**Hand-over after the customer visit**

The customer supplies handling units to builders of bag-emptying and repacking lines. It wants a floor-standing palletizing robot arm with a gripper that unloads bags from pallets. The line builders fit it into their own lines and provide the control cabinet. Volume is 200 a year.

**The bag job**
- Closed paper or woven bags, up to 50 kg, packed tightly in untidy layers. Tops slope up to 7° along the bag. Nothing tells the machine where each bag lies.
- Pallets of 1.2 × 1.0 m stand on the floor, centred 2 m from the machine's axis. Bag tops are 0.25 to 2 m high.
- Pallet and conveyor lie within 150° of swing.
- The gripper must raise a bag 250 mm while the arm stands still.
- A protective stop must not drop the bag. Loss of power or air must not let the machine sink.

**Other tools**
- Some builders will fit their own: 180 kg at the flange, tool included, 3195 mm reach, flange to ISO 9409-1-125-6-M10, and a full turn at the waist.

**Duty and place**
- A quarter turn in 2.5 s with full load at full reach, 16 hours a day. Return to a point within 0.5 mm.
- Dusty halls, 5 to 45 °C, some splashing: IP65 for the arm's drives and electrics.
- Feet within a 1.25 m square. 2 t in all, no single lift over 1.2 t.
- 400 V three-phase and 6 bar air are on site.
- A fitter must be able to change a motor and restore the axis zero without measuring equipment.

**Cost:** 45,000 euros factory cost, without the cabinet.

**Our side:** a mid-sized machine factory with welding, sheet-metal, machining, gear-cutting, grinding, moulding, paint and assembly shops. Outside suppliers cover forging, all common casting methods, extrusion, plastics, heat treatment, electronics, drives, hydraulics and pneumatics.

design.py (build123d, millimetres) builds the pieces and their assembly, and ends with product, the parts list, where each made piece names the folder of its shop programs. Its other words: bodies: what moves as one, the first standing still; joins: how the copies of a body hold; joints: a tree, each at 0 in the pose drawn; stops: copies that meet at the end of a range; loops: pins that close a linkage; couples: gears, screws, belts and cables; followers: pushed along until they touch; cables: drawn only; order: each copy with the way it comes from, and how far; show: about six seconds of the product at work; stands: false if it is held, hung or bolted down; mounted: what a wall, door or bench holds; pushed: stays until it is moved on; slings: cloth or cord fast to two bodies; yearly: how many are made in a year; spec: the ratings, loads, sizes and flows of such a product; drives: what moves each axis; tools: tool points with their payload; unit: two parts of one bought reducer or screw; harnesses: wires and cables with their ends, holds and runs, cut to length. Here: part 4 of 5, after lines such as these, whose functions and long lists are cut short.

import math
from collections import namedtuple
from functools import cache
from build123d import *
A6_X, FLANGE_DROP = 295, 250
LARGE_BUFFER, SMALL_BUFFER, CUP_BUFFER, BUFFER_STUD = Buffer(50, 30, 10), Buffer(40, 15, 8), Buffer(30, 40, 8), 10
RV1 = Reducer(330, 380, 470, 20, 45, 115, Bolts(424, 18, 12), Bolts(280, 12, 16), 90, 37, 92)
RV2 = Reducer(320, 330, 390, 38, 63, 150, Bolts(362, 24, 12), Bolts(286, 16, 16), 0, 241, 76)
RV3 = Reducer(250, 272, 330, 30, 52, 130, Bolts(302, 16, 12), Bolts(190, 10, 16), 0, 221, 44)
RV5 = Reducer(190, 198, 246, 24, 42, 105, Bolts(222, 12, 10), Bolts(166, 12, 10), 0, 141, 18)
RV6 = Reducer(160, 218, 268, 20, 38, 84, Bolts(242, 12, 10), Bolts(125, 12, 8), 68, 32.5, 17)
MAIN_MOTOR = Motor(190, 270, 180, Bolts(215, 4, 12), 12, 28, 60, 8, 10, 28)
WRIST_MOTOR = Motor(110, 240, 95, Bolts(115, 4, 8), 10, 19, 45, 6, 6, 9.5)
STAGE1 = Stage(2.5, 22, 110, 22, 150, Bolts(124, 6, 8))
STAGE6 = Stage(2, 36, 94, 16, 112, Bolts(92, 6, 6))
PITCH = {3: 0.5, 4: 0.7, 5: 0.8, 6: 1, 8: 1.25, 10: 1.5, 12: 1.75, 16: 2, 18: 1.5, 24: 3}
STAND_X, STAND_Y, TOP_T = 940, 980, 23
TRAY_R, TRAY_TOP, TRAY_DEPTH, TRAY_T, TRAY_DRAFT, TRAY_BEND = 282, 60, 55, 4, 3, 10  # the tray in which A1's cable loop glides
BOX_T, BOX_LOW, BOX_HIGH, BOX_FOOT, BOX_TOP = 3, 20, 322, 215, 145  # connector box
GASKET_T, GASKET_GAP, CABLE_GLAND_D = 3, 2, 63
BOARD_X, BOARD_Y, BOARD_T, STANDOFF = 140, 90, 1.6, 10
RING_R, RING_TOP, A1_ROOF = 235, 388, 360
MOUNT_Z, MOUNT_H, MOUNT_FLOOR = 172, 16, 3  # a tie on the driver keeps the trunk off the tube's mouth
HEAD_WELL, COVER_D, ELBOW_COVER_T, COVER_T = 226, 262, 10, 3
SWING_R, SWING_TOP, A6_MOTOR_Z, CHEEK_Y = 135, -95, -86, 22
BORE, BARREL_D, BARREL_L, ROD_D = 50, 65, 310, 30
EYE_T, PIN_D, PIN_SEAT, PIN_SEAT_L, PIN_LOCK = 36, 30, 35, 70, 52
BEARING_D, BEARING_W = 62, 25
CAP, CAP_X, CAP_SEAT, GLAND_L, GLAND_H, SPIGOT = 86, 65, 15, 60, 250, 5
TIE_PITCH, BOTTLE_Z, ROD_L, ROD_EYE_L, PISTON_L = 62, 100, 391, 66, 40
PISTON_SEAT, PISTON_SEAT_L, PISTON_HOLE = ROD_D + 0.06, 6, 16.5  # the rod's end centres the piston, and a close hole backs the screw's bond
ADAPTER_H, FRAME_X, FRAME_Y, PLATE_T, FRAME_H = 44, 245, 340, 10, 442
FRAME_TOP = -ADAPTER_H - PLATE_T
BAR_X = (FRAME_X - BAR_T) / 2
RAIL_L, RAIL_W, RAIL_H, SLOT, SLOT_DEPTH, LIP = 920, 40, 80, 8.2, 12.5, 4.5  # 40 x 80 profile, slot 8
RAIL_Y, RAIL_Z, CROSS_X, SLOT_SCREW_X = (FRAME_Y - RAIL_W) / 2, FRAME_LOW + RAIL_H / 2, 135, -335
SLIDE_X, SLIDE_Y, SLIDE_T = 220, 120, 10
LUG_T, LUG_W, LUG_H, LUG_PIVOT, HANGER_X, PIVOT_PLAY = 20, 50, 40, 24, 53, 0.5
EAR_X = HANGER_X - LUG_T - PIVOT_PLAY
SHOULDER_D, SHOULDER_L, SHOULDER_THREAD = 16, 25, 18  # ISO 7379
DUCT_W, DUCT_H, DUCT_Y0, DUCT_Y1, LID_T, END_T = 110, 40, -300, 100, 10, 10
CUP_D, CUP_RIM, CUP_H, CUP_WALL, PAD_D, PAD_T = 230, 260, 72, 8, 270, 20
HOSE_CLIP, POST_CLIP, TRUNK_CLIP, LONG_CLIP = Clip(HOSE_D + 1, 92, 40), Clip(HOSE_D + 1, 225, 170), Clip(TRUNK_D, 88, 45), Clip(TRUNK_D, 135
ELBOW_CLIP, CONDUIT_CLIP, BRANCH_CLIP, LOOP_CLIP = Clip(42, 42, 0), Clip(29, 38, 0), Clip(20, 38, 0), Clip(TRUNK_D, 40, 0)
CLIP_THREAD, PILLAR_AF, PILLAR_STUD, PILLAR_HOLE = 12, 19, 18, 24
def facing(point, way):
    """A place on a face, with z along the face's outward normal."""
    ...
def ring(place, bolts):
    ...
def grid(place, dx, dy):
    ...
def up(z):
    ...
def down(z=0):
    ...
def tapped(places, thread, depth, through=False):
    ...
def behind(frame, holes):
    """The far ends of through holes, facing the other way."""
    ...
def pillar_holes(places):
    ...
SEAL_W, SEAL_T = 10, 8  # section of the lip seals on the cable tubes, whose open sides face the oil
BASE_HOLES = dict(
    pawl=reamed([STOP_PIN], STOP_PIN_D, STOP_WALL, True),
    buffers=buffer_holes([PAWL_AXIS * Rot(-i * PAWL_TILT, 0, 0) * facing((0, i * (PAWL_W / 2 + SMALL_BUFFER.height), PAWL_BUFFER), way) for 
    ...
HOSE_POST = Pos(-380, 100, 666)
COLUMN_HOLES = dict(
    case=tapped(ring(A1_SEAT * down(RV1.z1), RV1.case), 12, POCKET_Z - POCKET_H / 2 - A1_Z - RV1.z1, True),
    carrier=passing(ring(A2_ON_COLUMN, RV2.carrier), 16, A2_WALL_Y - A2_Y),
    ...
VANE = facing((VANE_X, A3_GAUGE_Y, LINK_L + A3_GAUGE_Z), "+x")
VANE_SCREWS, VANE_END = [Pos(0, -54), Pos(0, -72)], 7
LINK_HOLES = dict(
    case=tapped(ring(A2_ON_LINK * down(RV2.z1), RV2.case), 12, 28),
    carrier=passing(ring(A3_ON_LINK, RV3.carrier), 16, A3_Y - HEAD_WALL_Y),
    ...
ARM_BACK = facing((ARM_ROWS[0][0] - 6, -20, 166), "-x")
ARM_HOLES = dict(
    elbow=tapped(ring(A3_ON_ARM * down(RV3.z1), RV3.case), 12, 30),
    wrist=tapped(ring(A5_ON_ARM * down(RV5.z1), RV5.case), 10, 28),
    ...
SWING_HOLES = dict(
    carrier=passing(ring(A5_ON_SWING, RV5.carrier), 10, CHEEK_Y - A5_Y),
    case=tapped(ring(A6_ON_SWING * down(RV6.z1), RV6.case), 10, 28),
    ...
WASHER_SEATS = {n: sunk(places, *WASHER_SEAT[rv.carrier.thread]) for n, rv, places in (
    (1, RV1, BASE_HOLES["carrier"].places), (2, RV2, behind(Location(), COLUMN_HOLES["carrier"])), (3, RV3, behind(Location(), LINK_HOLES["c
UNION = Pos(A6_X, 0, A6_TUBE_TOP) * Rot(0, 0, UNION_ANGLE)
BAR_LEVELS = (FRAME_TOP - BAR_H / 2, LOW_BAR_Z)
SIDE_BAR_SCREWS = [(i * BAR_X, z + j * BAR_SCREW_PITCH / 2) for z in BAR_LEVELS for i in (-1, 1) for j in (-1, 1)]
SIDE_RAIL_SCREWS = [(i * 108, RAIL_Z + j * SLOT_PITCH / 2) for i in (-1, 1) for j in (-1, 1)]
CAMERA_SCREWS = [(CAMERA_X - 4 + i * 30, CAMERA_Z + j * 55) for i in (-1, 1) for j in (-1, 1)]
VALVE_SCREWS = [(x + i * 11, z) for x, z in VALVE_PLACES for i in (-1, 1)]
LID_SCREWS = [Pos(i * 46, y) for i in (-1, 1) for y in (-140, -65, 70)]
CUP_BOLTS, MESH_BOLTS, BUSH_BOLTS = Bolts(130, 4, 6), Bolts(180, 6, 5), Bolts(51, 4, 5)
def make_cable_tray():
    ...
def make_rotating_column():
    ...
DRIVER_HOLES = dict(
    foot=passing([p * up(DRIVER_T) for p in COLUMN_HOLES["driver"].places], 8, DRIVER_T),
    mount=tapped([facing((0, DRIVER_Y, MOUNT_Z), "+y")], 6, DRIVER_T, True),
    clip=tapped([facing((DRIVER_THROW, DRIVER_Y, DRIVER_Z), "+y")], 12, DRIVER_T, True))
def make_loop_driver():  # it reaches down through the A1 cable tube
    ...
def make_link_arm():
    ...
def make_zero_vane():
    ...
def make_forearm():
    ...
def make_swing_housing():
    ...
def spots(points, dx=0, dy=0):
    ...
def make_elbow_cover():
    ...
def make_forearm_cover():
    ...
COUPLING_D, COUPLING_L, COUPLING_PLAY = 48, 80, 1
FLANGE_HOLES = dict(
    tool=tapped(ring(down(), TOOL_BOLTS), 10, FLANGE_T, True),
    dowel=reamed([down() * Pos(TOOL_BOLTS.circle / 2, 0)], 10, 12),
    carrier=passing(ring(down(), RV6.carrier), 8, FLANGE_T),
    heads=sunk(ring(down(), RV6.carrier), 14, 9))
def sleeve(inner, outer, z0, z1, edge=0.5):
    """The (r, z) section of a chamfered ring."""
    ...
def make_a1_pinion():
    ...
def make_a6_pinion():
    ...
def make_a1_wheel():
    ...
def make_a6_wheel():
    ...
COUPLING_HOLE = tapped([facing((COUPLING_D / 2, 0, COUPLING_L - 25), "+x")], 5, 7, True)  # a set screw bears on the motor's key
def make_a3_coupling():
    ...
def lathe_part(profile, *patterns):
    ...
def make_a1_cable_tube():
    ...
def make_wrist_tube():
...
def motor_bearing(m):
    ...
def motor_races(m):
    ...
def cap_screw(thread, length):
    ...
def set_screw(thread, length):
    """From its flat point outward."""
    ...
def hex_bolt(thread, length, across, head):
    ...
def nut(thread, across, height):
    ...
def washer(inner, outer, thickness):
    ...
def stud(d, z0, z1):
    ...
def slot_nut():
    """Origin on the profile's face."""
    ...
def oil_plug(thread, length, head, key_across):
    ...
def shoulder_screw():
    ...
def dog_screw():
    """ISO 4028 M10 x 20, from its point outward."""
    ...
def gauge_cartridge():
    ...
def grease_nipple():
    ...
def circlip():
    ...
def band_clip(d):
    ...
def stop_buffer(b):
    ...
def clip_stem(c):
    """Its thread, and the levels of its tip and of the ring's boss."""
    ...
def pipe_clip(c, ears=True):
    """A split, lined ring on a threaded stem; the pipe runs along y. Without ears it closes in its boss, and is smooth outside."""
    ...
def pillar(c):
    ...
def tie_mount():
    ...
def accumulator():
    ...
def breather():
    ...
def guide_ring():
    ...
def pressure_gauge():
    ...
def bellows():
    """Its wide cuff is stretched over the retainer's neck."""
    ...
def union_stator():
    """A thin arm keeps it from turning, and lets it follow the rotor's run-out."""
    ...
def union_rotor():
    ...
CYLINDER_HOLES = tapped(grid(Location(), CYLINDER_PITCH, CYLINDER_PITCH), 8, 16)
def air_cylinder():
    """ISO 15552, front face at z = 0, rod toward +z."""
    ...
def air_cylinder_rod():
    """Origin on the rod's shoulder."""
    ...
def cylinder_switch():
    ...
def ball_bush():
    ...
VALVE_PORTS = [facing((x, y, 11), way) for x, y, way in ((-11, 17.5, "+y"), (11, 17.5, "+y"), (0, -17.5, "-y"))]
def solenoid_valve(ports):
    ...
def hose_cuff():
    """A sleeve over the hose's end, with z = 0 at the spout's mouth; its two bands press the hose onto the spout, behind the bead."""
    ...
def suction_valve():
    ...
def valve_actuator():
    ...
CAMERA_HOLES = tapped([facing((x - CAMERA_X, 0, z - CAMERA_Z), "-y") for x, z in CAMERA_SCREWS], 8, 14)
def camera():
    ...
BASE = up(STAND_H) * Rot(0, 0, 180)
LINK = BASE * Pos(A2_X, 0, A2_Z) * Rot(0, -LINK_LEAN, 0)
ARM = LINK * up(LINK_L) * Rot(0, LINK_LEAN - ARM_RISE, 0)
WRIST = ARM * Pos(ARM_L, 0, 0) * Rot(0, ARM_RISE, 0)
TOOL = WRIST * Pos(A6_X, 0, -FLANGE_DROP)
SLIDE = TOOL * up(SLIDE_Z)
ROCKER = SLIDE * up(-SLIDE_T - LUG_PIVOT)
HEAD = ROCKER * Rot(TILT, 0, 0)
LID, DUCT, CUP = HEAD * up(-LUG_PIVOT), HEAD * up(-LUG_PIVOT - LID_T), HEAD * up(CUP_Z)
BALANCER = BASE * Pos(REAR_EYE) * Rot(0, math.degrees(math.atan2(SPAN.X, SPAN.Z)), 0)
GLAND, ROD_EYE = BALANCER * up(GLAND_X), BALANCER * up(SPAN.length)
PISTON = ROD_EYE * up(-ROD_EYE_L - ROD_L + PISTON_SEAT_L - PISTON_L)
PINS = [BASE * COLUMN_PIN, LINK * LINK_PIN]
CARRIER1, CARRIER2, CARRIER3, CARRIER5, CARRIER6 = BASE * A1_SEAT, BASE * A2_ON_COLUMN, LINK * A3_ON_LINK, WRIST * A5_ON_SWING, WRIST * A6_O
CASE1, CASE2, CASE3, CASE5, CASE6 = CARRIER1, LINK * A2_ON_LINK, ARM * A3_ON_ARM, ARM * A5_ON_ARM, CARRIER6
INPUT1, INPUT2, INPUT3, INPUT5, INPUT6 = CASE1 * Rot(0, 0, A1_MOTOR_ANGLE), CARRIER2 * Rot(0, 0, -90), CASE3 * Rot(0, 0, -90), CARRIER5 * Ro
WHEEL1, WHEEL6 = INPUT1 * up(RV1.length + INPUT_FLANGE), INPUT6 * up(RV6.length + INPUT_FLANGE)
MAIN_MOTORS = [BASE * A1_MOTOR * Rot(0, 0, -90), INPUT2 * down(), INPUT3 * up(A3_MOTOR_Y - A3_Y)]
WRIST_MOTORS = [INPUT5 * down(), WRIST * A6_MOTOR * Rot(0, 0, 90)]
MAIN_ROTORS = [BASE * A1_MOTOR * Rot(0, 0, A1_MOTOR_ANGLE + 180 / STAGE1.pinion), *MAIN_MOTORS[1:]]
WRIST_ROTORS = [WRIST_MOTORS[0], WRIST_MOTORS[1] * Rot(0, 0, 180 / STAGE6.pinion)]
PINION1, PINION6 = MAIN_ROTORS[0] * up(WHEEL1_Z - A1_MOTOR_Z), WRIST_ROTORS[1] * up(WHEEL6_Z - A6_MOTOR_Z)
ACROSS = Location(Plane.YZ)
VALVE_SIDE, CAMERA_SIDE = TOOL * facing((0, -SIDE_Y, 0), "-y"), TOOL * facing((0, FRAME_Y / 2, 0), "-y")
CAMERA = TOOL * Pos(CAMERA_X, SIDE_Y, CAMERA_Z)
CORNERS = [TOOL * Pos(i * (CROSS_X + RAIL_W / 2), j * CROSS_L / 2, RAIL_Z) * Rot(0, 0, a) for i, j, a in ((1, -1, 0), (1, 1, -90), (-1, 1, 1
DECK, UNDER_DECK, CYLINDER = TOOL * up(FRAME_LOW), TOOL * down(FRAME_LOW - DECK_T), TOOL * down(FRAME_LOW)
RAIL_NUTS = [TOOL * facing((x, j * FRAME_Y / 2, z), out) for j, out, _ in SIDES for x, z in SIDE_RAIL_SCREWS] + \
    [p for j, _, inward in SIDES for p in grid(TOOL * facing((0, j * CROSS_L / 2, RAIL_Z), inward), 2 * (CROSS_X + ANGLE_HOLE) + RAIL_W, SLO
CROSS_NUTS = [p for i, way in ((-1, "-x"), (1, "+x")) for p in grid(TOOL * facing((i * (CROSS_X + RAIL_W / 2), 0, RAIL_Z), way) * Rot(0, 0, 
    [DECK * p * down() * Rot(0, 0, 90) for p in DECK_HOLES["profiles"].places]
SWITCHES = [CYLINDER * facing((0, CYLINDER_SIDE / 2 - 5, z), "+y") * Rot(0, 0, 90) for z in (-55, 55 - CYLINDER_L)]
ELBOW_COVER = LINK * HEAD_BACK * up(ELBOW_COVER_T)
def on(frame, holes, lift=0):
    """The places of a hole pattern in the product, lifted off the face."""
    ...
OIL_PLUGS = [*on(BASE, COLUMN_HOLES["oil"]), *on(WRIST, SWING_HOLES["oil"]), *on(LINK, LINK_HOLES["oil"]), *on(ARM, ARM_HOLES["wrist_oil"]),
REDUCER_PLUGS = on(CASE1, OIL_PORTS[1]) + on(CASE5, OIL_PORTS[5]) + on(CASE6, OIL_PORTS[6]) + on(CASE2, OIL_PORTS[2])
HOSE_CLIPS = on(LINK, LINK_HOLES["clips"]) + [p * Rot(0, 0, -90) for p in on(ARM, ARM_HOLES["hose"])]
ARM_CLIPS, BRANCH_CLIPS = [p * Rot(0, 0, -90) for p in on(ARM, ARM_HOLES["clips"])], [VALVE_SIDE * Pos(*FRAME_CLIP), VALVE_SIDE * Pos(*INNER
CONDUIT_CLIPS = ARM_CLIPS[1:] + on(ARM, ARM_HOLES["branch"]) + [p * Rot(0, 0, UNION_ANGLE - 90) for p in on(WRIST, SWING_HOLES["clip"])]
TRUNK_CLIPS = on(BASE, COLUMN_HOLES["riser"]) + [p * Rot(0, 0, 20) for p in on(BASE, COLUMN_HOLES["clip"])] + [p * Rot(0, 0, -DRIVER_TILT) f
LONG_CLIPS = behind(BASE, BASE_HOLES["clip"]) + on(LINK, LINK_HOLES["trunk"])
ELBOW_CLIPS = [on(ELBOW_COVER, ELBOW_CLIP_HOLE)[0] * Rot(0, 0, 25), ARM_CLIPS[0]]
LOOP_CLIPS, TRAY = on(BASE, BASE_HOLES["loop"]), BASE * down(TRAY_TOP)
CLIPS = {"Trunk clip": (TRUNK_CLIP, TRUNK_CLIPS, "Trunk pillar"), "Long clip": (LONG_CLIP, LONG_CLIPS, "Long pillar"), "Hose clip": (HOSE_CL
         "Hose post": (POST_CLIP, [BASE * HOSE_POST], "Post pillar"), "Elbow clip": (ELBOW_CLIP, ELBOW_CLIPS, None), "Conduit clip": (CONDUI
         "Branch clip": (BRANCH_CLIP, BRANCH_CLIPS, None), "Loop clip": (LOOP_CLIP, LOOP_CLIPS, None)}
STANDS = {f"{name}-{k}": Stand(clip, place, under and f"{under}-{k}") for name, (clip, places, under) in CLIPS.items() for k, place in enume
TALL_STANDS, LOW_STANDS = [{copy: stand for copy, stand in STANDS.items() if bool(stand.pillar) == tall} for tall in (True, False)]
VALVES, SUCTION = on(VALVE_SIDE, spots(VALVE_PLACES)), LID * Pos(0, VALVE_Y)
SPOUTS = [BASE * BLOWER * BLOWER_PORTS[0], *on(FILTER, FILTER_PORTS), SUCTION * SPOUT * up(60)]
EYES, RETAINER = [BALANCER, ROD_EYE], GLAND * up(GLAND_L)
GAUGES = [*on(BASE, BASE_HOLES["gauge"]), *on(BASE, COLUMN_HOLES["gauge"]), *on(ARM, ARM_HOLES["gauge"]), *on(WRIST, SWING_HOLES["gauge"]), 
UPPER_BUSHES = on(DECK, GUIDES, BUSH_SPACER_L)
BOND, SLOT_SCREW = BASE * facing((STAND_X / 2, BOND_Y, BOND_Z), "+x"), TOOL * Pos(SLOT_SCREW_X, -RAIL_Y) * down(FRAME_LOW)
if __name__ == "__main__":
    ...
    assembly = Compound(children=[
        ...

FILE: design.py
        CARRIER5 * reducer_carrier(RV5, WRIST_MOTOR),  # A5 reducer carrier-1
        INPUT5 * reducer_input(RV5, WRIST_MOTOR),  # A5 reducer input-1
        *(on(CARRIER5, discs(RV5)) * reducer_disc(RV5)),  # A5 reducer disc
        *(on(CARRIER5, thirds(inside(RV5).crank)) * reducer_crank(RV5)),  # A5 reducer crank
        *(on(CARRIER5, races(RV5)) * reducer_bearing(RV5)),  # A5 reducer bearing
        CARRIER5 * up(RV5.z0) * reducer_seal(RV5),  # A5 reducer seal-1
        CASE6 * reducer_case(RV6, WRIST_COVER_THREADS, port=OIL_PORTS[6]),  # A6 reducer case-1
        CASE6 * o_ring(RV6.body, RV6.z1 + 8, 3),  # A6 reducer O-ring-1
        CARRIER6 * reducer_carrier(RV6, None, A6_INDEX),  # A6 reducer carrier-1
        INPUT6 * reducer_input(RV6, stage=STAGE6),  # A6 reducer input-1
        *(on(CARRIER6, discs(RV6)) * reducer_disc(RV6)),  # A6 reducer disc
        *(on(CARRIER6, thirds(inside(RV6).crank)) * reducer_crank(RV6)),  # A6 reducer crank
        *(on(CARRIER6, races(RV6)) * reducer_bearing(RV6)),  # A6 reducer bearing
        CARRIER6 * up(RV6.z0) * reducer_seal(RV6),  # A6 reducer seal-1
        *(MAIN_MOTORS * motor_case(MAIN_MOTOR)),  # Main motor case
        *(MAIN_MOTORS * o_ring(MAIN_MOTOR.pilot, -2.3, 2)),  # Main motor O-ring
        *(MAIN_MOTORS * motor_stator(MAIN_MOTOR)),  # Main motor stator
        *(MAIN_ROTORS * motor_rotor(MAIN_MOTOR)),  # Main motor rotor
        *(MAIN_MOTORS * motor_brake(MAIN_MOTOR)),  # Main motor brake
        *(MAIN_MOTORS * motor_resolver(MAIN_MOTOR)),  # Main motor resolver
        *([p for m in MAIN_MOTORS for p in on(m, motor_races(MAIN_MOTOR))] * motor_bearing(MAIN_MOTOR)),  # Main motor bearing
        *(WRIST_MOTORS * motor_case(WRIST_MOTOR)),  # Wrist motor case
        *(WRIST_MOTORS * o_ring(WRIST_MOTOR.pilot, -2.3, 2)),  # Wrist motor O-ring
        *(WRIST_MOTORS * motor_stator(WRIST_MOTOR)),  # Wrist motor stator
        *(WRIST_ROTORS * motor_rotor(WRIST_MOTOR)),  # Wrist motor rotor
        *(WRIST_MOTORS * motor_brake(WRIST_MOTOR)),  # Wrist motor brake
        *(WRIST_MOTORS * motor_resolver(WRIST_MOTOR)),  # Wrist motor resolver
        *([p for m in WRIST_MOTORS for p in on(m, motor_races(WRIST_MOTOR))] * motor_bearing(WRIST_MOTOR)),  # Wrist motor bearing

        BASE * make_rotating_column(),  # Rotating column-1
        *(on(BASE, COLUMN_HOLES["case"], RV1.z1 - RV1.z0) * cap_screw(12, 50)),  # A1 case screw
        *(on(BASE, BASE_HOLES["carrier"]) * cap_screw(16, 55)),  # A1 carrier screw
        *(on(BASE, WASHER_SEATS[1], -WASHER_SEATS[1].depth) * washer(17, 28, 2.5)),  # A1 carrier washer
        WHEEL1 * make_a1_wheel(),  # A1 wheel-1
        *(ring(WHEEL1 * up(STAGE1.width), STAGE1.bolts) * cap_screw(8, 30)),  # A1 wheel screw
        PINION1 * make_a1_pinion(),  # A1 pinion-1
        PINION1 * down() * washer(10.5, 36, 3),  # A1 pinion washer-1
        PINION1 * down(-3) * hex_bolt(10, 35, 16, 6.4),  # A1 pinion bolt-1
        CARRIER1 * make_a1_cable_tube(),  # A1 cable tube-1
        BASE * down(A1_ROOF + SEAL_T + 1) * lip_seal(RV1.bore - 1, RV1.bore + 2 * SEAL_W + 0.3, SEAL_T),  # A1 tube seal-1
        *([p for m in MAIN_MOTORS for p in ring(m * up(MAIN_MOTOR.plate), MAIN_MOTOR.bolts)] * cap_screw(12, 30)),  # Main motor screw
        *(on(BASE, COLUMN_HOLES["buffers"]) * stop_buffer(LARGE_BUFFER)),  # A2 buffer

        LINK * make_link_arm(),  # Link arm-1
        *(on(LINK, LINK_HOLES["case"], RV2.z1 - RV2.z0) * cap_screw(12, 45)),  # A2 case screw
        *(behind(BASE, COLUMN_HOLES["carrier"]) * cap_screw(16, 60)),  # A2 carrier screw
        *(on(BASE, WASHER_SEATS[2], -WASHER_SEATS[2].depth) * washer(17, 28, 2.5)),  # A2 carrier washer
        *(on(LINK, LINK_HOLES["buffers"]) * stop_buffer(SMALL_BUFFER)),  # A3 buffer
        LINK * VANE * make_zero_vane(),  # Zero vane-1
        *(on(LINK * VANE, VANE_SCREWS) * cap_screw(6, 20)),  # Vane screw
        ELBOW_COVER * make_elbow_cover(),  # Elbow cover-1
        *(on(LINK, LINK_HOLES["cover"], ELBOW_COVER_T) * cap_screw(6, 20)),  # Elbow cover screw

        *(PINS * make_balancer_pin()),  # Balancer pin
        *([p * facing((-LOCK_GROOVE / 2, 0, -PIN_LOCK), "-x") for p in PINS] * dog_screw()),  # Pin lock screw
        *([p * up(PIN_COLLAR + BEARING_W) for p in PINS] * washer(13, 37, 3)),  # Pin washer
        *([p * up(PIN_COLLAR + BEARING_W + 3) for p in PINS] * cap_screw(12, 25)),  # Pin screw
        *([p * CIRCLIP_SEAT for p in EYES] * lathe_part(sleeve(PIN_D, 42, -BEARING_W, 0))),  # Eye bearing inner
        *([p * CIRCLIP_SEAT for p in EYES] * lathe_part(sleeve(42.1, BEARING_D, -BEARING_W, 0))),  # Eye bearing outer
        *([p * CIRCLIP_SEAT for p in EYES] * circlip()),  # Eye circlip
        *([p * GREASE_HOLE.places[0] for p in EYES] * grease_nipple()),  # Grease nipple
        BALANCER * make_balancer_cap(),  # Balancer cap-1
        BALANCER * BREATHER * breather(),  # Breather-1
        BALANCER * up(CAP_X - CAP_SEAT) * make_balancer_barrel(),  # Balancer barrel-1
        GLAND * o_ring(BARREL_SEAL[0] - 0.5, SPIGOT + BARREL_SEAL[1] / 2, 2.5),  # Barrel O-ring-1
        GLAND * make_balancer_gland(),  # Balancer gland-1
        *(on(GLAND, GLAND_HOLES["ties"], 16) * stud(12, -385, 0)),  # Tie rod
        *(on(GLAND, GLAND_HOLES["ties"]) * nut(12, 18, 10.8)),  # Tie nut
        RETAINER * down(-RETAINER_PILOT - BACKUP_T) * lip_seal(ROD_D - SEAL_SQUEEZE, SEAL_GROOVE[0] + SEAL_SQUEEZE, 7),  # Rod seal-1
        RETAINER * down(-RETAINER_PILOT) * washer(ROD_D + 0.06, SEAL_GROOVE[0], BACKUP_T),  # Back-up ring-1
        RETAINER * up(RETAINER_PROFILE[-1][1]) * lip_seal(ROD_D - SEAL_SQUEEZE, WIPER[0] + 0.3, WIPER[1]),  # Rod wiper-1
        RETAINER * make_seal_retainer(),  # Seal retainer-1
        *(on(GLAND, GLAND_HOLES["retainer"], RETAINER_T) * cap_screw(6, 20)),  # Retainer screw
        RETAINER * bellows(),  # Bellows-1
        RETAINER * up(12.5) * band_clip(45.6),  # Bellows clip-1
        RETAINER * up(56.5) * band_clip(ROD_D + 1.6),  # Rod clip-1
        *(on(GLAND, GLAND_HOLES["bottles"]) * accumulator()),  # Accumulator
        *(on(GLAND, GLAND_HOLES["gauge"]) * pressure_gauge()),  # Pressure gauge
        GLAND * GLAND_HOLES["ports"].places[1] * hex_bolt(18, 10, 24, 18),  # Filling valve-1
        GLAND * GLAND_HOLES["ports"].places[0] * hex_bolt(18, 10, 22, 8),  # Burst plug-1
        PISTON * make_balancer_piston(),  # Balancer piston-1
        PISTON * up(PISTON_GROOVES["seal"].z) * lip_seal(SEAL_GROOVE[0] - SEAL_SQUEEZE, BORE + SEAL_SQUEEZE, 7),  # Piston seal-1
        PISTON * down(PISTON_GROOVES["wiper"].z + WIPER[1]) * lip_seal(PISTON_GROOVES["wiper"].d - 0.3, BORE + SEAL_SQUEEZE, WIPER[1]),  # Piston wiper-1
        PISTON * up(PISTON_GROOVES["guide"].z) * guide_ring(),  # Piston guide ring-1
        PISTON * down(PISTON_RECESS) * washer(16.7, 24, 1.5),  # Piston washer-1
        PISTON * down(PISTON_RECESS - 1.5) * cap_screw(16, 45),  # Piston screw-1
        PISTON * up(PISTON_L - PISTON_SEAT_L) * make_balancer_rod(),  # Balancer rod-1
        ROD_EYE * up(24 - ROD_EYE_L) * stud(16, -50, 0),  # Rod stud-1
        ROD_EYE * make_rod_eye(),  # Rod eye-1

        ARM * make_forearm(),  # Forearm-1
        *(on(ARM, ARM_HOLES["elbow"], RV3.z1 - RV3.z0) * cap_screw(12, 45)),  # A3 case screw
        *(behind(LINK, LINK_HOLES["carrier"]) * cap_screw(16, 55)),  # A3 carrier screw
        *(on(LINK, WASHER_SEATS[3], -WASHER_SEATS[3].depth) * washer(17, 28, 2.5)),  # A3 carrier washer
        MAIN_ROTORS[2] * up(-8 - COUPLING_L) * make_a3_coupling(),  # A3 coupling-1
        on(MAIN_ROTORS[2] * up(-8 - COUPLING_L), COUPLING_HOLE, key_top(MAIN_MOTOR) - COUPLING_D / 2)[0] * set_screw(5, 6),  # Coupling set screw-1
        ARM * ARM_BACK * up(COVER_T) * make_forearm_cover(),  # Forearm cover-1
        *(on(ARM, ARM_HOLES["cover"], COVER_T) * cap_screw(6, 14)),  # Forearm cover screw

        WRIST * make_swing_housing(),  # Swing housing-1
        *(on(ARM, ARM_HOLES["wrist"], RV5.z1 - RV5.z0) * cap_screw(10, 40)),  # A5 case screw
        *(behind(WRIST, SWING_HOLES["carrier"]) * cap_screw(10, 45)),  # A5 carrier screw
        *(on(WRIST, WASHER_SEATS[5], -WASHER_SEATS[5].depth) * washer(10.5, 20, 2)),  # A5 carrier washer
        *(on(WRIST, SWING_HOLES["case"], RV6.z1 - RV6.z0) * cap_screw(10, 40)),  # A6 case screw
        *(on(TOOL, FLANGE_HOLES["heads"], -FLANGE_HOLES["heads"].depth) * cap_screw(8, 25)),  # A6 carrier screw
        WHEEL6 * make_a6_wheel(),  # A6 wheel-1
        *(ring(WHEEL6 * up(STAGE6.width), STAGE6.bolts) * cap_screw(6, 25)),  # A6 wheel screw
        PINION6 * make_a6_pinion(),  # A6 pinion-1
        PINION6 * down() * washer(6.4, 26, 3),  # A6 pinion washer-1
        PINION6 * down(-3) * hex_bolt(6, 20, 10, 4),  # A6 pinion bolt-1
        CARRIER6 * make_wrist_tube(),  # Wrist tube-1
        WRIST * Pos(A6_X, 0) * down(A6_MOTOR_Z - 1) * lip_seal(RV6.bore - 1, RV6.bore + 2 * SEAL_W + 0.3, SEAL_T),  # Wrist tube seal-1
        *([p for m in WRIST_MOTORS for p in ring(m * up(WRIST_MOTOR.plate), WRIST_MOTOR.bolts)] * cap_screw(8, 22)),  # Wrist motor screw
        CASE6 * up(RV6.z0) * make_wrist_cover(),  # Wrist cover-1
        *(behind(CASE6 * up(RV6.z0), WRIST_COVER_HOLES["screws"]) * cap_screw(4, 25)),  # Wrist cover screw
        TOOL * make_tool_flange(),  # Tool flange-1
        *(OIL_PLUGS * oil_plug(18, 10, (23, 4), 8)),  # Oil plug
        *(REDUCER_PLUGS * oil_plug(10, 8, (14, 3), 5)),  # Reducer plug
        WRIST * UNION * union_stator(),  # Union stator-1
        WRIST * UNION * union_rotor(),  # Union rotor-1
        *(on(WRIST, SWING_HOLES["union"], 4.5) * cap_screw(6, 16)),  # Union screw
        *(GAUGES * gauge_cartridge()),  # Gauge cartridge
        *(TRUNK_CLIPS * pipe_clip(TRUNK_CLIP)),  # Trunk clip
        *(LONG_CLIPS * pipe_clip(LONG_CLIP)),  # Long clip
        *(ELBOW_CLIPS * pipe_clip(ELBOW_CLIP)),  # Elbow clip
        *(BRANCH_CLIPS * pipe_clip(BRANCH_CLIP)),  # Branch clip
        *(CONDUIT_CLIPS * pipe_clip(CONDUIT_CLIP)),  # Conduit clip
        *(LOOP_CLIPS * pipe_clip(LOOP_CLIP, ears=False)),  # Loop clip
        *(HOSE_CLIPS * pipe_clip(HOSE_CLIP)),  # Hose clip
        BASE * HOSE_POST * pipe_clip(POST_CLIP),  # Hose post-1
        *(TRUNK_CLIPS * pillar(TRUNK_CLIP)),  # Trunk pillar
        *(LONG_CLIPS * pillar(LONG_CLIP)),  # Long pillar

        *(HOSE_CLIPS * pillar(HOSE_CLIP)),  # Short pillar
        BASE * HOSE_POST * pillar(POST_CLIP),  # Post pillar-1
        *([stand.place * up(stand.clip.pillar) for stand in TALL_STANDS.values()] * nut(12, 18, 10.8)),  # Pillar nut
        *([stand.place for stand in LOW_STANDS.values()] * nut(10, 16, 8.4)),  # Stem nut
        BASE * make_loop_driver(),  # Loop driver-1
        *(on(BASE, DRIVER_HOLES["foot"]) * cap_screw(8, 25)),  # Driver screw
        *(on(BASE, DRIVER_HOLES["mount"]) * tie_mount()),  # Tie mount
        *(on(BASE, DRIVER_HOLES["mount"], MOUNT_FLOOR) * cap_screw(6, 12)),  # Mount screw
        TRAY * make_cable_tray(),  # Cable tray-1
        *(on(BASE, BASE_HOLES["tray"], TRAY_T) * washer(6.4, 18, 1.6)),  # Tray washer
        *(on(BASE, BASE_HOLES["tray"], TRAY_T + 1.6) * cap_screw(6, 16)),  # Tray screw

        TOOL * make_flange_adapter(),  # Flange adapter-1
        *(on(TOOL, TOOL_DOWEL, -52) * stud(10, 0, 60)),  # Tool dowel
        TOOL * up(-ADAPTER_H) * make_head_plate(),  # Head plate-1
        *(on(TOOL, FLANGE_HOLES["tool"], -FRAME_TOP) * cap_screw(10, 70)),  # Tool screw
        *([TOOL * Pos(i * BAR_X, 0, BAR_LEVELS[0]) * ACROSS for i in (-1, 1)] * make_top_bar()),  # Top bar
        *([TOOL * Pos(i * BAR_X, 0, BAR_LEVELS[1]) * ACROSS for i in (-1, 1)] * make_low_bar()),  # Low bar
        *(on(TOOL, HEAD_PLATE_SCREWS, -ADAPTER_H) * cap_screw(6, 25)),  # Head plate screw
        CAMERA_SIDE * Pos(0, FRAME_MID) * make_camera_plate(),  # Camera plate-1
        VALVE_SIDE * Pos(0, FRAME_MID) * make_valve_plate(),  # Valve plate-1
        *(([p * down(BAR_HEADS.depth - PLATE_T) for p in on(CAMERA_SIDE, spots(SIDE_BAR_SCREWS))] + on(VALVE_SIDE, spots(SIDE_BAR_SCREWS), -BAR_HEADS.depth)) * cap_screw(6, 20)),  # Bar screw
        *(([p * down(-PLATE_T) for p in on(CAMERA_SIDE, spots(SIDE_RAIL_SCREWS))] + on(VALVE_SIDE, spots(SIDE_RAIL_SCREWS))) * cap_screw(8, 20)),  # Rail screw
        CAMERA * camera(),  # Camera-1
        *(on(CAMERA_SIDE, spots(CAMERA_SCREWS)) * cap_screw(8, 20)),  # Camera screw
        VALVES[0] * solenoid_valve(VALVE_PORTS),  # Solenoid valve-1
        VALVES[1] * solenoid_valve(VALVE_PORTS[1:]),  # Pilot valve-1
        *(on(VALVE_SIDE, spots(VALVE_SCREWS), 22) * cap_screw(4, 30)),  # Solenoid screw
        *([TOOL * Pos(0, j * RAIL_Y, RAIL_Z) * ACROSS for j in (-1, 1)] * make_gripper_rail()),  # Gripper rail
        *([TOOL * facing((i * CROSS_X, 0, RAIL_Z), "-y") for i in (-1, 1)] * make_cross_profile()),  # Cross profile
        *([*RAIL_NUTS, SLOT_SCREW] * slot_nut()),  # Rail nut
        SLOT_SCREW * up(36 - SLOT_DEPTH) * cap_screw(8, 35),  # Slot screw-1
        SLOT_SCREW * nut(8, 13, 6.8),  # Slot lock nut-1
        *(CROSS_NUTS * slot_nut()),  # Cross nut
        *(CORNERS * make_corner_angle()),  # Corner angle
        *([p for corner in CORNERS for p in on(corner, ANGLE_HOLES)] * cap_screw(8, 16)),  # Angle screw
        DECK * make_cylinder_plate(),  # Cylinder plate-1
        *(behind(DECK, DECK_HOLES["profiles"]) * cap_screw(8, 20)),  # Cylinder plate screw
        CYLINDER * air_cylinder(),  # Air cylinder-1
        *(SWITCHES * cylinder_switch()),  # Cylinder switch
        SLIDE * down() * air_cylinder_rod(),  # Air cylinder rod-1
        *(behind(DECK, DECK_HOLES["cylinder"]) * cap_screw(8, 25)),  # Cylinder screw
        *((on(UNDER_DECK, GUIDES) + UPPER_BUSHES) * ball_bush()),  # Ball bush
        *(on(DECK, GUIDES) * make_bush_spacer()),  # Bush spacer
        *([p * up(8) for p in behind(DECK, DECK_HOLES["bushes"])] * cap_screw(5, 30)),  # Ball bush screw
        *([p for bush in UPPER_BUSHES for p in ring(bush * up(8), BUSH_BOLTS)] * cap_screw(5, 20)),  # Upper bush screw
        *(on(SLIDE, GUIDES) * make_guide_rod()),  # Guide rod
        SLIDE * make_slide_plate(),  # Slide plate-1
        *(behind(SLIDE, SLIDE_HOLES["guides"]) * cap_screw(10, 30)),  # Guide screw
        *([SLIDE * down(-SLIDE_T - 8 * k) for k in (0, 1)] * nut(16, 24, 8)),  # Rod nut
        *(grid(ROCKER, 2 * HANGER_X, 0) * make_hanger()),  # Hanger
        *(on(SLIDE, SLIDE_HOLES["hangers"]) * cap_screw(8, 25)),  # Hanger screw
        *(behind(SLIDE, SLIDE_HOLES["buffers"]) * stop_buffer(CUP_BUFFER)),  # Cup buffer
        *([HEAD * facing((i * (HANGER_X + LUG_T / 2 + PIVOT_PLAY), 0, 0), way) for i, way in ((-1, "-x"), (1, "+x"))] * shoulder_screw()),  # Pivot screw
        *([HEAD * Rot(0, 0, a) * Pos(EAR_X, 0) * down() for a in (180, 0)] * make_ear()),  # Ear
        *(behind(LID, LID_HOLES[1]) * cap_screw(8, 25)),  # Ear screw
        LID * make_duct_lid(),  # Duct lid-1
        DUCT * make_suction_duct(),  # Suction duct-1
        *(on(LID, LID_SCREWS) * cap_screw(6, 20)),  # Lid screw
        DUCT * DUCT_ENDS[0] * up(END_T) * make_end_plate(),  # End plate-1
        DUCT * DUCT_ENDS[1] * up(END_T) * make_end_cap(),  # End cap-1
        *(on(DUCT, DUCT_HOLES["ends"], END_T) * cap_screw(6, 20)),  # End screw
        DUCT * DUCT_ENDS[0] * up(END_T) * hex_bolt(18, 9, 30, 16),  # Relief valve-1
        SUCTION * suction_valve(),  # Suction valve-1
        SUCTION * valve_actuator(),  # Suction valve actuator-1
        *(SPOUTS * hose_cuff()),  # Hose cuff
        *(on(LID, SUCTION_VALVE_SCREWS, 10) * cap_screw(6, 30)),  # Suction valve screw
        CUP * make_cup_body(),  # Cup body-1
        *(on(CUP, CUP_HOLES["duct"]) * cap_screw(6, 20)),  # Cup screw
        CUP * up(MESH_Z) * make_cup_screen(),  # Cup screen-1
        *(on(CUP, CUP_HOLES["mesh"], MESH_T) * cap_screw(5, 12)),  # Screen screw
        CUP * up(-CUP_H) * make_foam_pad(),  # Foam pad-1
    ])


# ---------------------------------------------------------------- the product
def at(frame, x=0, y=0, z=0):
    return [round(v, 3) for v in (frame * Pos(x, y, z)).position]


def way(frame, x=0, y=0, z=0):
    return [round(v, 6) for v in ((frame * Pos(x, y, z)).position - frame.position).normalized()]


def many(name, last, first=1):
    return [f"{name}-{k}" for k in range(first, last + 1)]


def one(*names):
    return [f"{name}-1" for name in names]


def threads(*patterns, pitch=None):
    return [{"male": False, "d": h.d, "pitch": pitch or PITCH[h.d], "from": at(p), "to": at(p, z=-h.depth)} for h in patterns if h.kind == "tap" for p in h.places]


def male(d, length, pitch=None):
    return [{"male": True, "d": d, "pitch": pitch or PITCH[d], "from": [0, 0, 0], "to": [0, 0, -length]}]


def bought(name, finish, grams, material="steel", **more):
    return {"bought": name, "finish": finish, "material": material, "grams": round(grams), **more}


ORANGE, DARK, GREY, PINK = "#f4520e paint", "#1e1e22 paint", "#6f848a paint", "#d8506a paint"
ALUMINIUM, BLACKENED, BLACK_PLASTIC = "anodised aluminium", "blackened steel", "black plastic"
MADE = {
    ("mild steel S235", GREY): ["Foot plate", "Leg", "Long rail", "Short rail", "Pedestal top", "Blower shelf", "Filter plate"],
    ("ductile iron", DARK): ["Base frame", "Balancer gland"],
    ("ductile iron", ORANGE): ["Rotating column", "Link arm"],
    ("aluminium A356", ORANGE): ["Forearm", "Swing housing"],
    ("mild steel S235", DARK): ["Tower plate", "Box frame", "Connector panel", "Box post", "Box side", "Head plate", "Cylinder plate", "Slide plate", "Loop driver"],
    ("HDPE", BLACK_PLASTIC): ["Cable tray"],
    ("aluminium 5052-H32", ORANGE): ["Elbow cover", "Forearm cover"],
    ("aluminium 6061-T6", ORANGE): ["Wrist cover"],
    ("FR4", "green plastic"): ["Resolver board"],
    ("alloy steel 42CrMo4", "steel"): ["A1 pinion", "A1 wheel", "A6 pinion", "A6 wheel"],
    ("alloy steel 42CrMo4", BLACKENED): ["A3 coupling", "Tool flange", "Balancer pin", "Stop pin"],
    ("structural steel S355", BLACKENED): ["A1 cable tube", "Wrist tube", "Seal retainer", "Hanger", "Ear", "Stop pawl", "Zero vane"],
    ("structural steel S355", DARK): ["Balancer cap", "Balancer barrel", "Rod eye"],
    ("ductile iron", "steel"): ["Balancer piston"],
    ("hardened shaft steel", "chrome"): ["Balancer rod", "Guide rod"],
    ("aluminium 6061-T6", ALUMINIUM): ["Flange adapter", "Top bar", "Low bar", "Camera plate", "Valve plate", "Duct lid", "Suction duct", "Cup body", "Bush spacer"],
    ("aluminium 6063-T6", ALUMINIUM): ["Gripper rail", "Cross profile", "Corner angle"],
    ("aluminium 6061-T6", PINK): ["End plate", "End cap"],
    ("stainless steel 304", "stainless steel"): ["Cup screen"],
    ("foam", "#2c3438 rubber"): ["Foam pad", "Box gasket"]}
# The reducers' screws are class 12.9, the motors' 8.8, the rod stud and the tie rods 10.9. All that turn or ride on the gripper, the stud and the set screws are set with thread locker.
SCREWS = {  # size and count
    "Blower": ("8x16", 4), "Filter": ("8x14", 4), "Tower": ("8x20", 4), "Box": ("8x16", 4), "Box side": ("5x12", 8), "Board": ("3x6", 6), "Earth": ("5x10", 1), "Socket": ("4x8", 8),
    "A1 case": ("12x50", RV1.case.count), "A1 carrier": ("16x55", RV1.carrier.count), "A1 wheel": ("8x30", 6), "A2 case": ("12x45", RV2.case.count), "A2 carrier": ("16x60", RV2.carrier.count),
    "A3 case": ("12x45", RV3.case.count), "A3 carrier": ("16x55", RV3.carrier.count), "A5 case": ("10x40", RV5.case.count), "A5 carrier": ("10x45", RV5.carrier.count),
    "A6 case": ("10x40", RV6.case.count), "A6 carrier": ("8x25", RV6.carrier.count), "A6 wheel": ("6x25", 6), "Main motor": ("12x30", 12), "Wrist motor": ("8x22", 8),
    "Vane": ("6x20", 2), "Union": ("6x16", 1), "Elbow cover": ("6x20", 6), "Forearm cover": ("6x14", 2), "Wrist cover": ("4x25", 4), "Pin": ("12x25", 2), "Retainer": ("6x20", 4), "Piston": ("16x45", 1),
    "Tray": ("6x16", 4), "Driver": ("8x25", 2), "Mount": ("6x12", 1), "Slot": ("8x35", 1),
    "Tool": ("10x70", 6), "Head plate": ("6x25", 6), "Bar": ("6x20", 16), "Rail": ("8x20", 8), "Camera": ("8x20", 4), "Solenoid": ("4x30", 4), "Angle": ("8x16", 16),
    "Cylinder plate": ("8x20", 4), "Cylinder": ("8x25", 4), "Ball bush": ("5x30", 8), "Upper bush": ("5x20", 8), "Guide": ("10x30", 2), "Hanger": ("8x25", 4), "Ear": ("8x25", 4), "Lid": ("6x20", 6), "End": ("6x20", 4),
    "Suction valve": ("6x30", 4), "Cup": ("6x20", 4), "Screen": ("5x12", 6)}
CYLINDER_NAME, VALVE_NAME = "pneumatic profile cylinder, bore 50, stroke 300, with a throttle and pilot-operated check valve in each port", "3/2 suction and blow-off valve DN50, air piloted, 24 V 3 W, with vacuum switch"
BEARING_NAME = "sealed spherical roller bearing BS2-2206-2RS, 30 x 62 x 25, with grease groove"
DOWEL_THREAD = [{"male": True, "d": 12, "pitch": PITCH[12], "from": [0, 0, 4 - TOP_T], "to": [0, 0, -38]}]
UNION_NAME = "rotary union with slip ring: one air channel 10 bar, Gigabit Ethernet, 2 rings 5 A, 12 rings 2 A, with leads on its rotor"

pieces = {name: {"folder": name.lower().replace(" ", "_"), "material": material, "finish": finish} for (material, finish), names in MADE.items() for name in names}
pieces |= {f"{name} screw": {"bought": f"ISO4762 M{size}"} for name, (size, _) in SCREWS.items()}
pieces |= {name: {"bought": standard} for name, standard in {
    "Tool dowel": "ISO2338 10x60", "A5 carrier washer": "ISO7089 M10", "Base washer": "ISO7089 M24", "Base bolt": "ISO4017 M24x50", "Tie rod": "ROD M12x385", "Tie nut": "ISO4032 M12", "Dowel nut": "ISO4032 M12",
    "Rod stud": "ROD M16x50", "Rod nut": "ISO4035 M16x1.5", "Earth nut": "ISO4032 M5", "A1 pinion bolt": "ISO4017 M10x35", "A6 pinion bolt": "ISO4017 M6x20",
    "Pillar nut": "ISO4032 M12", "Stem nut": "ISO4032 M10", "Bonding nut": "ISO4032 M10", "Slot lock nut": "ISO4032 M8"}.items()}
pieces |= {
    "Blower": bought("two-stage side-channel blower 400 V 3 kW, 400 mbar", "#173a9c paint", 34000, "aluminium"),
    "Vacuum filter": bought("vacuum filter DN50 with relief valve and wall bracket", DARK, 6500),
    "Standoff": bought("hexagon standoff M3 x 10, male-female", "brass", 2, "brass", threads=male(3, BOX_T) + threads(tapped([up(STANDOFF)], 3, STANDOFF - 3))),
    "Panel socket": bought("heavy-duty bulkhead housing 24 B with modular insert", "#9a9c9c paint", 340, "aluminium"),
    "Hood plug": bought("heavy-duty hood 24 B, side entry M40", "#9a9c9c paint", 480, "aluminium"),
    "A1 tube seal": bought("radial shaft seal 90 x 110 x 8", "brown rubber", 40, "rubber FKM"),
    "Wrist tube seal": bought("radial shaft seal 68 x 88 x 8", "brown rubber", 30, "rubber FKM"),
    "Rod seal": bought("U-cup seal 30 x 40 x 7", "blue rubber", 4, "TPU"),
    "Piston seal": bought("U-cup seal 40 x 50 x 7", "blue rubber", 5, "TPU"),
    "Piston wiper": bought("piston wiper 42 x 50 x 5", "blue rubber", 3, "TPU"),
    "Piston guide ring": bought("split guide ring 47 x 50 x 9.5", "white plastic", 3, "acetal (POM)", flexible=True),
    "Breather": bought("breather M8 with water-repellent filter, 3 micron", "nickel", 18, "brass", threads=male(8, 7)),
    "Back-up ring": bought("back-up ring 30 x 40 x 1.5", "white plastic", 2, "PTFE"),
    "Rod wiper": bought("rod wiper 30 x 38 x 5", "blue rubber", 3, "TPU"),
    "Bellows": bought("sewn rod bellows 30 / 44, 12 folds, 34 to 300 long, coated fabric", "black fabric", 60, "fabric"),
    "Bellows clip": bought("ear clip 46", "stainless steel", 5),
    "Rod clip": bought("ear clip 32", "stainless steel", 4),
    "Burst plug": bought("burst disc plug 400 bar, M18 x 1.5 with seal", "zinc steel", 35, threads=male(18, 10)),
    "Barrel O-ring": bought("O-ring 53 x 2.5", "black rubber", 1, "rubber NBR"),
    "Piston washer": bought("bonded sealing washer M16", "zinc steel", 3),
    "Filling valve": bought("hydraulic filling coupling M18 x 1.5 with check valve, seal and cap, 400 bar", "zinc steel", 80, threads=male(18, 10)),
    "A1 pinion washer": bought("shaft end washer 10.5 x 36 x 3", BLACKENED, 22),
    "A6 pinion washer": bought("shaft end washer 6.4 x 26 x 3", BLACKENED, 12),
    "Coupling set screw": bought("set screw ISO 4026 M5 x 6 with locking patch", BLACKENED, 1, threads=[{"male": True, "d": 5, "pitch": 0.8, "from": [0, 0, 6], "to": [0, 0, 0]}]),
    "Hose cuff": bought("hose cuff 63 with two worm-drive clips that bridge the hose's wire", "#c9bfb2 rubber", 70, "rubber EPDM"),
    "Base dowel": bought("locating pin 16 x 20 with tapered nose and M12 end", "steel", 62, threads=DOWEL_THREAD),
    "Diamond dowel": bought("diamond locating pin 16 x 20 with tapered nose and M12 end", "steel", 54, threads=DOWEL_THREAD),
    "Pawl shim": bought("shim ring DIN 988 25 x 35 x 1.5", "steel", 6),
    "Pin washer": bought("large washer ISO 7093 13 x 37 x 3", "zinc steel", 22),
    "Pin lock screw": bought("dog-point set screw ISO 4028 M10 x 20 with locking patch", BLACKENED, 9, threads=[{"male": True, "d": 10, "pitch": PITCH[10], "from": [0, 0, 20], "to": [0, 0, 5]}]),
    "Eye bearing inner": bought(BEARING_NAME, "steel", 110),
    "Eye bearing outer": bought(BEARING_NAME, "steel", 230),
    "Eye circlip": bought("circlip DIN 472 62 x 2", BLACKENED, 11, "spring steel", flexible=True),
    "Grease nipple": bought("grease nipple DIN 71412 M6", "zinc steel", 3, threads=male(6, 5.5)),
    "Reducer plug": bought("magnetic screw plug DIN 908 M10 x 1 with seal", "zinc steel", 8, threads=male(10, 8, 1)),
    "Cable gland": bought("split cable gland M63 x 1.5, IP65, with a sealing insert for each cable", BLACK_PLASTIC, 110, "PA6", threads=male(CABLE_GLAND_D, 12, 1.5)),
    "Gland nut": bought("split lock nut M63 x 1.5", BLACK_PLASTIC, 12, "PA6", threads=threads(tapped([up(6)], CABLE_GLAND_D, 6), pitch=1.5)),
    "Air inlet": bought("push-in bulkhead union for 10 hose, M18 x 1.5 with seal", "nickel", 55, "brass", threads=male(18, 18)),
    "Union stator": bought(UNION_NAME, BLACK_PLASTIC, 350, "aluminium"),
    "Union rotor": bought(UNION_NAME, ALUMINIUM, 750, "aluminium"),
    "Accumulator": bought("diaphragm accumulator 0.95 L, 400 bar, M18 x 1.5 with seal", DARK, 4300, threads=male(18, 14)),
    "Pressure gauge": bought("pressure gauge 63, 600 bar, M18 x 1.5 with seal", "stainless steel", 210, threads=male(18, 10)),
    "Oil plug": bought("magnetic screw plug DIN 908 M18 x 1.5 with seal", "zinc steel", 30, threads=male(18, 10)),
    "Gauge cartridge": bought("zeroing gauge cartridge M8 with cap and sprung pin, 25 stroke", "white plastic", 45, threads=male(8, 20)),
    "Tie mount": bought("heavy-duty cable tie mount for an M6 screw", BLACK_PLASTIC, 6, "PA6"),
    "Tray washer": bought("large washer ISO 7093 6.4 x 18 x 1.6", "zinc steel", 3),
    "Bonding stud": bought("weld stud ISO 13918 M10 x 20", "zinc steel", 12, threads=male(10, -20)),
    "Camera": bought("laser 3D camera, 24 V 60 W, Gigabit Ethernet", DARK, 5200, "aluminium", threads=threads(CAMERA_HOLES)),
    "Solenoid valve": bought("pneumatic solenoid valve 5/3, centre exhausted, with push-in fittings and M8 socket, 24 V DC 3 W", "aluminium", 260, "aluminium"),
    "Pilot valve": bought("pneumatic solenoid valve 3/2 with push-in fittings and M8 socket, 24 V DC 3 W", "aluminium", 240, "aluminium"),
    "Air cylinder": bought(CYLINDER_NAME, ALUMINIUM, 1735, "aluminium", threads=threads(CYLINDER_HOLES)),
    "Air cylinder rod": bought(CYLINDER_NAME, "chrome", 1115, threads=male(16, -32, 1.5)),
    "Cylinder switch": bought("magnetic cylinder switch 24 V with slot clip and M8 socket", BLACK_PLASTIC, 4, "PA6"),
    "Ball bush": bought("round-flange linear ball bearing LMF25UU", "steel", 330),
    "Pivot screw": bought("shoulder screw ISO 7379 16 x 25, M12", BLACKENED, 88, threads=[{"male": True, "d": 12, "pitch": PITCH[12], "from": [0, 0, -SHOULDER_L], "to": [0, 0, -SHOULDER_L - SHOULDER_THREAD]}]),
    "Relief valve": bought("vacuum relief valve M18 x 1.5, 400 mbar", "nickel", 70, "brass", threads=male(18, 9)),
    "Suction valve": bought(VALVE_NAME, PINK, 1200, "aluminium"),
    "Suction valve actuator": bought(VALVE_NAME, ALUMINIUM, 600, "aluminium")}
for name, (c, _, under) in CLIPS.items():
    thread, tip, boss = clip_stem(c)
    finish = "zinc steel" if c == HOSE_CLIP else BLACKENED
    pieces[name] = bought(f"lined pipe clamp {c.bore} with an M{thread} stem", finish, 35 + 1.3 * c.bore, threads=[{"male": True, "d": thread, "pitch": PITCH[thread], "from": [0, 0, boss], "to": [0, 0, tip]}])
    if under:
        pieces[under] = bought(f"hexagon spacer M12 x {c.pillar}, male-female, {PILLAR_AF} across flats, class 8.8", finish, 2.4 * c.pillar, threads=male(12, PILLAR_STUD) + threads(pillar_holes([up(c.pillar)])))
pieces["Balancer cap"]["threads"] = threads(CAP_HOLES["ties"])
for name, b in (("A1", SMALL_BUFFER), ("A2", LARGE_BUFFER), ("A3", SMALL_BUFFER), ("Cup", CUP_BUFFER)):
    pieces[f"{name} buffer"] = bought(f"stop buffer {b.d} x {b.height}, polyurethane on a steel disc with an M{b.thread} stud", BLACK_PLASTIC, b.d ** 2 * (b.height + 15) / 1000, "TPU", threads=male(b.thread, BUFFER_STUD))
for n in (1, 2, 3):
    pieces[f"A{n} carrier washer"] = bought("hardened washer ISO 7092 17 x 28 x 2.5, 300 HV", BLACKENED, 8)
for name in ("Rail nut", "Cross nut"):
    pieces[name] = bought("slot nut, slot 8, M8", "zinc steel", 14, threads=threads(tapped([up(-2)], 8, 9)))
for n, rv, motor, stage in ((1, RV1, None, STAGE1), (2, RV2, MAIN_MOTOR, None), (3, RV3, None, None), (5, RV5, WRIST_MOTOR, None), (6, RV6, None, STAGE6)):
    unit = f"two-stage cycloidal reducer {rv.flange}, {rv.ratio} to 1" + ", hollow" * bool(rv.bore)
    for part, share in (("case", 370), ("carrier", 350), ("input", 25), ("disc", 91), ("crank", 10), ("bearing", 20), ("seal", 3)):
        pieces[f"A{n} reducer {part}"] = bought(unit, {"case": ORANGE, "carrier": BLACKENED, "seal": "brown plastic"}.get(part, "steel"), share * rv.kg)
    pieces[f"A{n} reducer carrier"]["threads"] = threads(*carrier_holes(rv, motor))
    pieces[f"A{n} reducer O-ring"] = bought(unit, "black rubber", rv.body / 36, "rubber NBR")
    if stage:
        pieces[f"A{n} reducer input"]["threads"] = threads(input_holes(rv, stage))
for n, port in OIL_PORTS.items():
    pieces[f"A{n} reducer case"]["threads"] = threads(port, pitch=1)
pieces["A6 reducer case"]["threads"] += threads(WRIST_COVER_THREADS)
for size, motor, rating in (("Main", MAIN_MOTOR, "6.5 kW, 30 N m, 72 N m peak, 4500 rpm"), ("Wrist", WRIST_MOTOR, "3 kW, 11 N m, 24 N m peak, 5500 rpm")):
    unit = f"AC servo motor {motor.side}, 400 V {rating}, with shaft seal, resolver, Pt1000 in the winding and 24 V brake"
    pieces[f"{size} motor O-ring"] = bought(unit, "black rubber", motor.pilot / 80, "rubber NBR")
    for part, finish, share in (("case", DARK, 240), ("stator", "copper", 400), ("rotor", "steel", 220), ("brake", "steel", 100), ("resolver", "brass", 10), ("bearing", "steel", 15)):
        pieces[f"{size} motor {part}"] = bought(unit, finish, share * motor.kg)
    pieces[f"{size} motor rotor"]["threads"] = threads(shaft_hole(motor))


def screws(*names):
    return [copy for name in names for copy in many(f"{name} screw", SCREWS[name][1])]


def carrier(n):
    return [*one(f"A{n} reducer carrier", f"A{n} reducer seal"), *many(f"A{n} reducer disc", 2), *many(f"A{n} reducer crank", 3), *many(f"A{n} reducer bearing", 2)]


def case(n):
    return one(f"A{n} reducer case", f"A{n} reducer O-ring")


def reducer(n):
    return case(n) + one(f"A{n} reducer input") + carrier(n)


MOTOR_OF = {1: ("Main", 1), 2: ("Main", 2), 3: ("Main", 3), 5: ("Wrist", 1), 6: ("Wrist", 2)}


def motor_part(n, part):
    return "{0} motor {2}-{1}".format(*MOTOR_OF[n], part)


def stator(n):
    size, k = MOTOR_OF[n]
    return [motor_part(n, part) for part in ("case", "stator", "brake", "resolver", "O-ring")] + many(f"{size} motor bearing", 2 * k, 2 * k - 1)


def motor_screws(n):
    size, k = MOTOR_OF[n]
    return many(f"{size} motor screw", 4 * k, 4 * k - 3)


def pinion_set(n):
    return one(f"A{n} pinion", f"A{n} pinion washer", f"A{n} pinion bolt")


def pin(k):
    return [f"Balancer pin-{k}", f"Pin washer-{k}", f"Pin screw-{k}", f"Pin lock screw-{k}", f"Eye bearing inner-{k}"]


def eye(k):
    return [f"Eye bearing outer-{k}", f"Eye circlip-{k}", f"Grease nipple-{k}"]


def washers(n):
    return many(f"A{n} carrier washer", len(WASHER_SEATS[n].places))


LOCK_NUTS = {copy: f"{name}-{k}" for name, stands in (("Pillar nut", TALL_STANDS), ("Stem nut", LOW_STANDS)) for k, copy in enumerate(stands, 1)}


def clips(*copies):
    """Clamps, each with its lock nut and pillar."""
    return [part for copy in copies for part in (copy, LOCK_NUTS[copy], STANDS[copy].pillar) if part]


bodies = {
    "stand": one("Pedestal top", "Base frame"),
    "column": [*case(1), *one("Rotating column", "A1 tube seal", "Reducer plug", "Loop driver", "Tie mount"), "Gauge cartridge-2", *washers(2), *carrier(2), *stator(1), *stator(2), *motor_screws(1), *motor_screws(2),
               *screws("A1 case", "A2 carrier", "Driver", "Mount"), *many("A2 buffer", 2), *many("Oil plug", 2), *pin(1), *clips("Hose post-1", *many("Trunk clip", 3))],
    "link arm": [*case(2), *one("Link arm", "Zero vane", "Elbow cover"), *carrier(3), *screws("A2 case", "A3 carrier", "Vane", "Elbow cover"), *washers(3), *many("A3 buffer", 2),
                 "Oil plug-5", "Reducer plug-4", *pin(2), *clips("Elbow clip-1", "Long clip-2", *many("Hose clip", 2))],
    "forearm": [*case(3), *case(5), *one("Forearm", "Forearm cover"), *stator(3), *motor_screws(3), *screws("A3 case", "A5 case", "Forearm cover"), *many("Oil plug", 8, 6),
                "Gauge cartridge-3", "Reducer plug-2", *clips(*many("Hose clip", 4, 3), "Elbow clip-2", *many("Conduit clip", 3))],
    "wrist": [*case(6), *one("Swing housing", "Wrist tube seal", "Wrist cover"), *carrier(5), *stator(5), *stator(6), *screws("Wrist motor", "A5 carrier", "A6 case", "Wrist cover"), *many("Oil plug", 4, 3), *clips("Conduit clip-4"),
              *washers(5), *many("Gauge cartridge", 5, 4), "Reducer plug-3", *one("Union stator", "Union screw")],
    "gripper": [*one("Tool flange", "Wrist tube", "Flange adapter", "Tool dowel", "Head plate", "Camera plate", "Valve plate", "Camera", "Cylinder plate", "Air cylinder", "Solenoid valve", "Pilot valve", "Slot lock nut"), *carrier(6), "Union rotor-1", *many("Ball bush", 4),
                *[copy for name in ("Top bar", "Low bar", "Gripper rail", "Cross profile", "Bush spacer", "Cylinder switch") for copy in many(name, 2)], *clips(*many("Branch clip", 2)), *many("Rail nut", 17), *many("Cross nut", 12), *many("Corner angle", 4),
                *screws("A6 carrier", "Tool", "Head plate", "Bar", "Rail", "Camera", "Solenoid", "Angle", "Cylinder plate", "Cylinder", "Ball bush", "Upper bush", "Slot")],
    "slide": [*one("Slide plate", "Air cylinder rod"), *many("Rod nut", 2), *many("Guide rod", 2), *many("Hanger", 2), *many("Cup buffer", 2), *screws("Guide", "Hanger")],
    "suction head": [*one("Duct lid", "Suction duct", "End plate", "End cap", "Relief valve", "Suction valve", "Suction valve actuator", "Cup body", "Cup screen", "Foam pad"), "Hose cuff-4", *many("Ear", 2), *many("Pivot screw", 2),
                     *screws("Ear", "Lid", "End", "Suction valve", "Cup", "Screen")],
    "balancer": [*one("Balancer cap", "Balancer barrel", "Balancer gland", "Rod seal", "Seal retainer", "Bellows", "Pressure gauge", "Barrel O-ring", "Filling valve"), *many("Tie rod", 4), *many("Tie nut", 4), *screws("Retainer"),
                 *many("Accumulator", 2), *one("Burst plug", "Breather", "Back-up ring", "Rod wiper", "Bellows clip"), *eye(1)],
    "balancer rod": [*one("Balancer rod", "Balancer piston", "Piston seal", "Piston wiper", "Piston guide ring", "Piston washer", "Piston screw", "Rod stud", "Rod eye", "Rod clip"), *eye(2)],
    "pawl": one("Stop pawl", "Stop pin", "Pawl shim"),
    "A1 input": [*one("A1 reducer input", "A1 wheel"), *screws("A1 wheel")],
    "A6 input": [*one("A6 reducer input", "A6 wheel"), *screws("A6 wheel")],
    "A1 rotor": [motor_part(1, "rotor"), *pinion_set(1)],
    "A2 rotor": [motor_part(2, "rotor"), "A2 reducer input-1"],
    "A3 rotor": [motor_part(3, "rotor"), *one("A3 coupling", "Coupling set screw", "A3 reducer input")],
    "A5 rotor": [motor_part(5, "rotor"), "A5 reducer input-1"],
    "A6 rotor": [motor_part(6, "rotor"), *pinion_set(6)]}

# MIG fillet welds on the pedestal and the connector box
joins = [[f"Foot plate-{k}", f"Leg-{k}", "weld"] for k in range(1, 5)]
joins += [[f"{rail} rail-{k + level}", f"Leg-{leg}", "weld"] for level in (0, 2) for rail, k, legs in (("Long", 1, (1, 2)), ("Long", 2, (3, 4)), ("Short", 1, (1, 3)), ("Short", 2, (2, 4))) for leg in legs]
joins += [["Pedestal top-1", rail, "weld"] for rail in many("Long rail", 2) + many("Short rail", 2) + many("Leg", 4)]
joins += [["Blower shelf-1", rail, "weld"] for rail in many("Short rail", 4, 3)] + [["Filter plate-1", "Short rail-2", "weld"], ["Bonding stud-1", "Long rail-4", "weld"]]
joins += [[copy, "Box frame-1", "weld"] for copy in many("Box post", 4) + one("Connector panel")]
joins += [[a, b, "press"] for a, b in (
    ("Tool dowel-1", "Flange adapter-1"), ("A1 cable tube-1", "A1 reducer carrier-1"), ("Wrist tube-1", "A6 reducer carrier-1"),
    ("A1 tube seal-1", "Rotating column-1"), ("Wrist tube seal-1", "Swing housing-1"),
    ("Balancer pin-1", "Rotating column-1"), ("Balancer pin-2", "Link arm-1"), ("Eye bearing outer-1", "Balancer cap-1"), ("Eye bearing outer-2", "Rod eye-1"), ("Rod wiper-1", "Seal retainer-1"),
    ("Bellows-1", "Seal retainer-1"), ("Stop pin-1", "Stop pawl-1"), ("Union rotor-1", "Wrist tube-1"))]
joins += [[a, b, "clamp"] for a, b in (("Bellows clip-1", "Bellows-1"), ("Rod clip-1", "Bellows-1"), ("Cylinder switch-1", "Air cylinder-1"), ("Cylinder switch-2", "Air cylinder-1"))]
joins += [["Foam pad-1", "Cup body-1", "glue"]]
joins += [[f"Hose cuff-{k}", unit, "clamp"] for k, unit in enumerate(one("Blower", "Vacuum filter", "Vacuum filter", "Suction valve"), 1)]
joins += [[f"Hood plug-{k}", f"Panel socket-{k}", "snap"] for k in (1, 2)]  # a lever is swung over the hood's pegs

UP, DOWN, FRONT, BACK, LEFT, RIGHT = [0, 0, 1], [0, 0, -1], way(BASE, x=1), way(BASE, x=-1), way(BASE, y=1), way(BASE, y=-1)
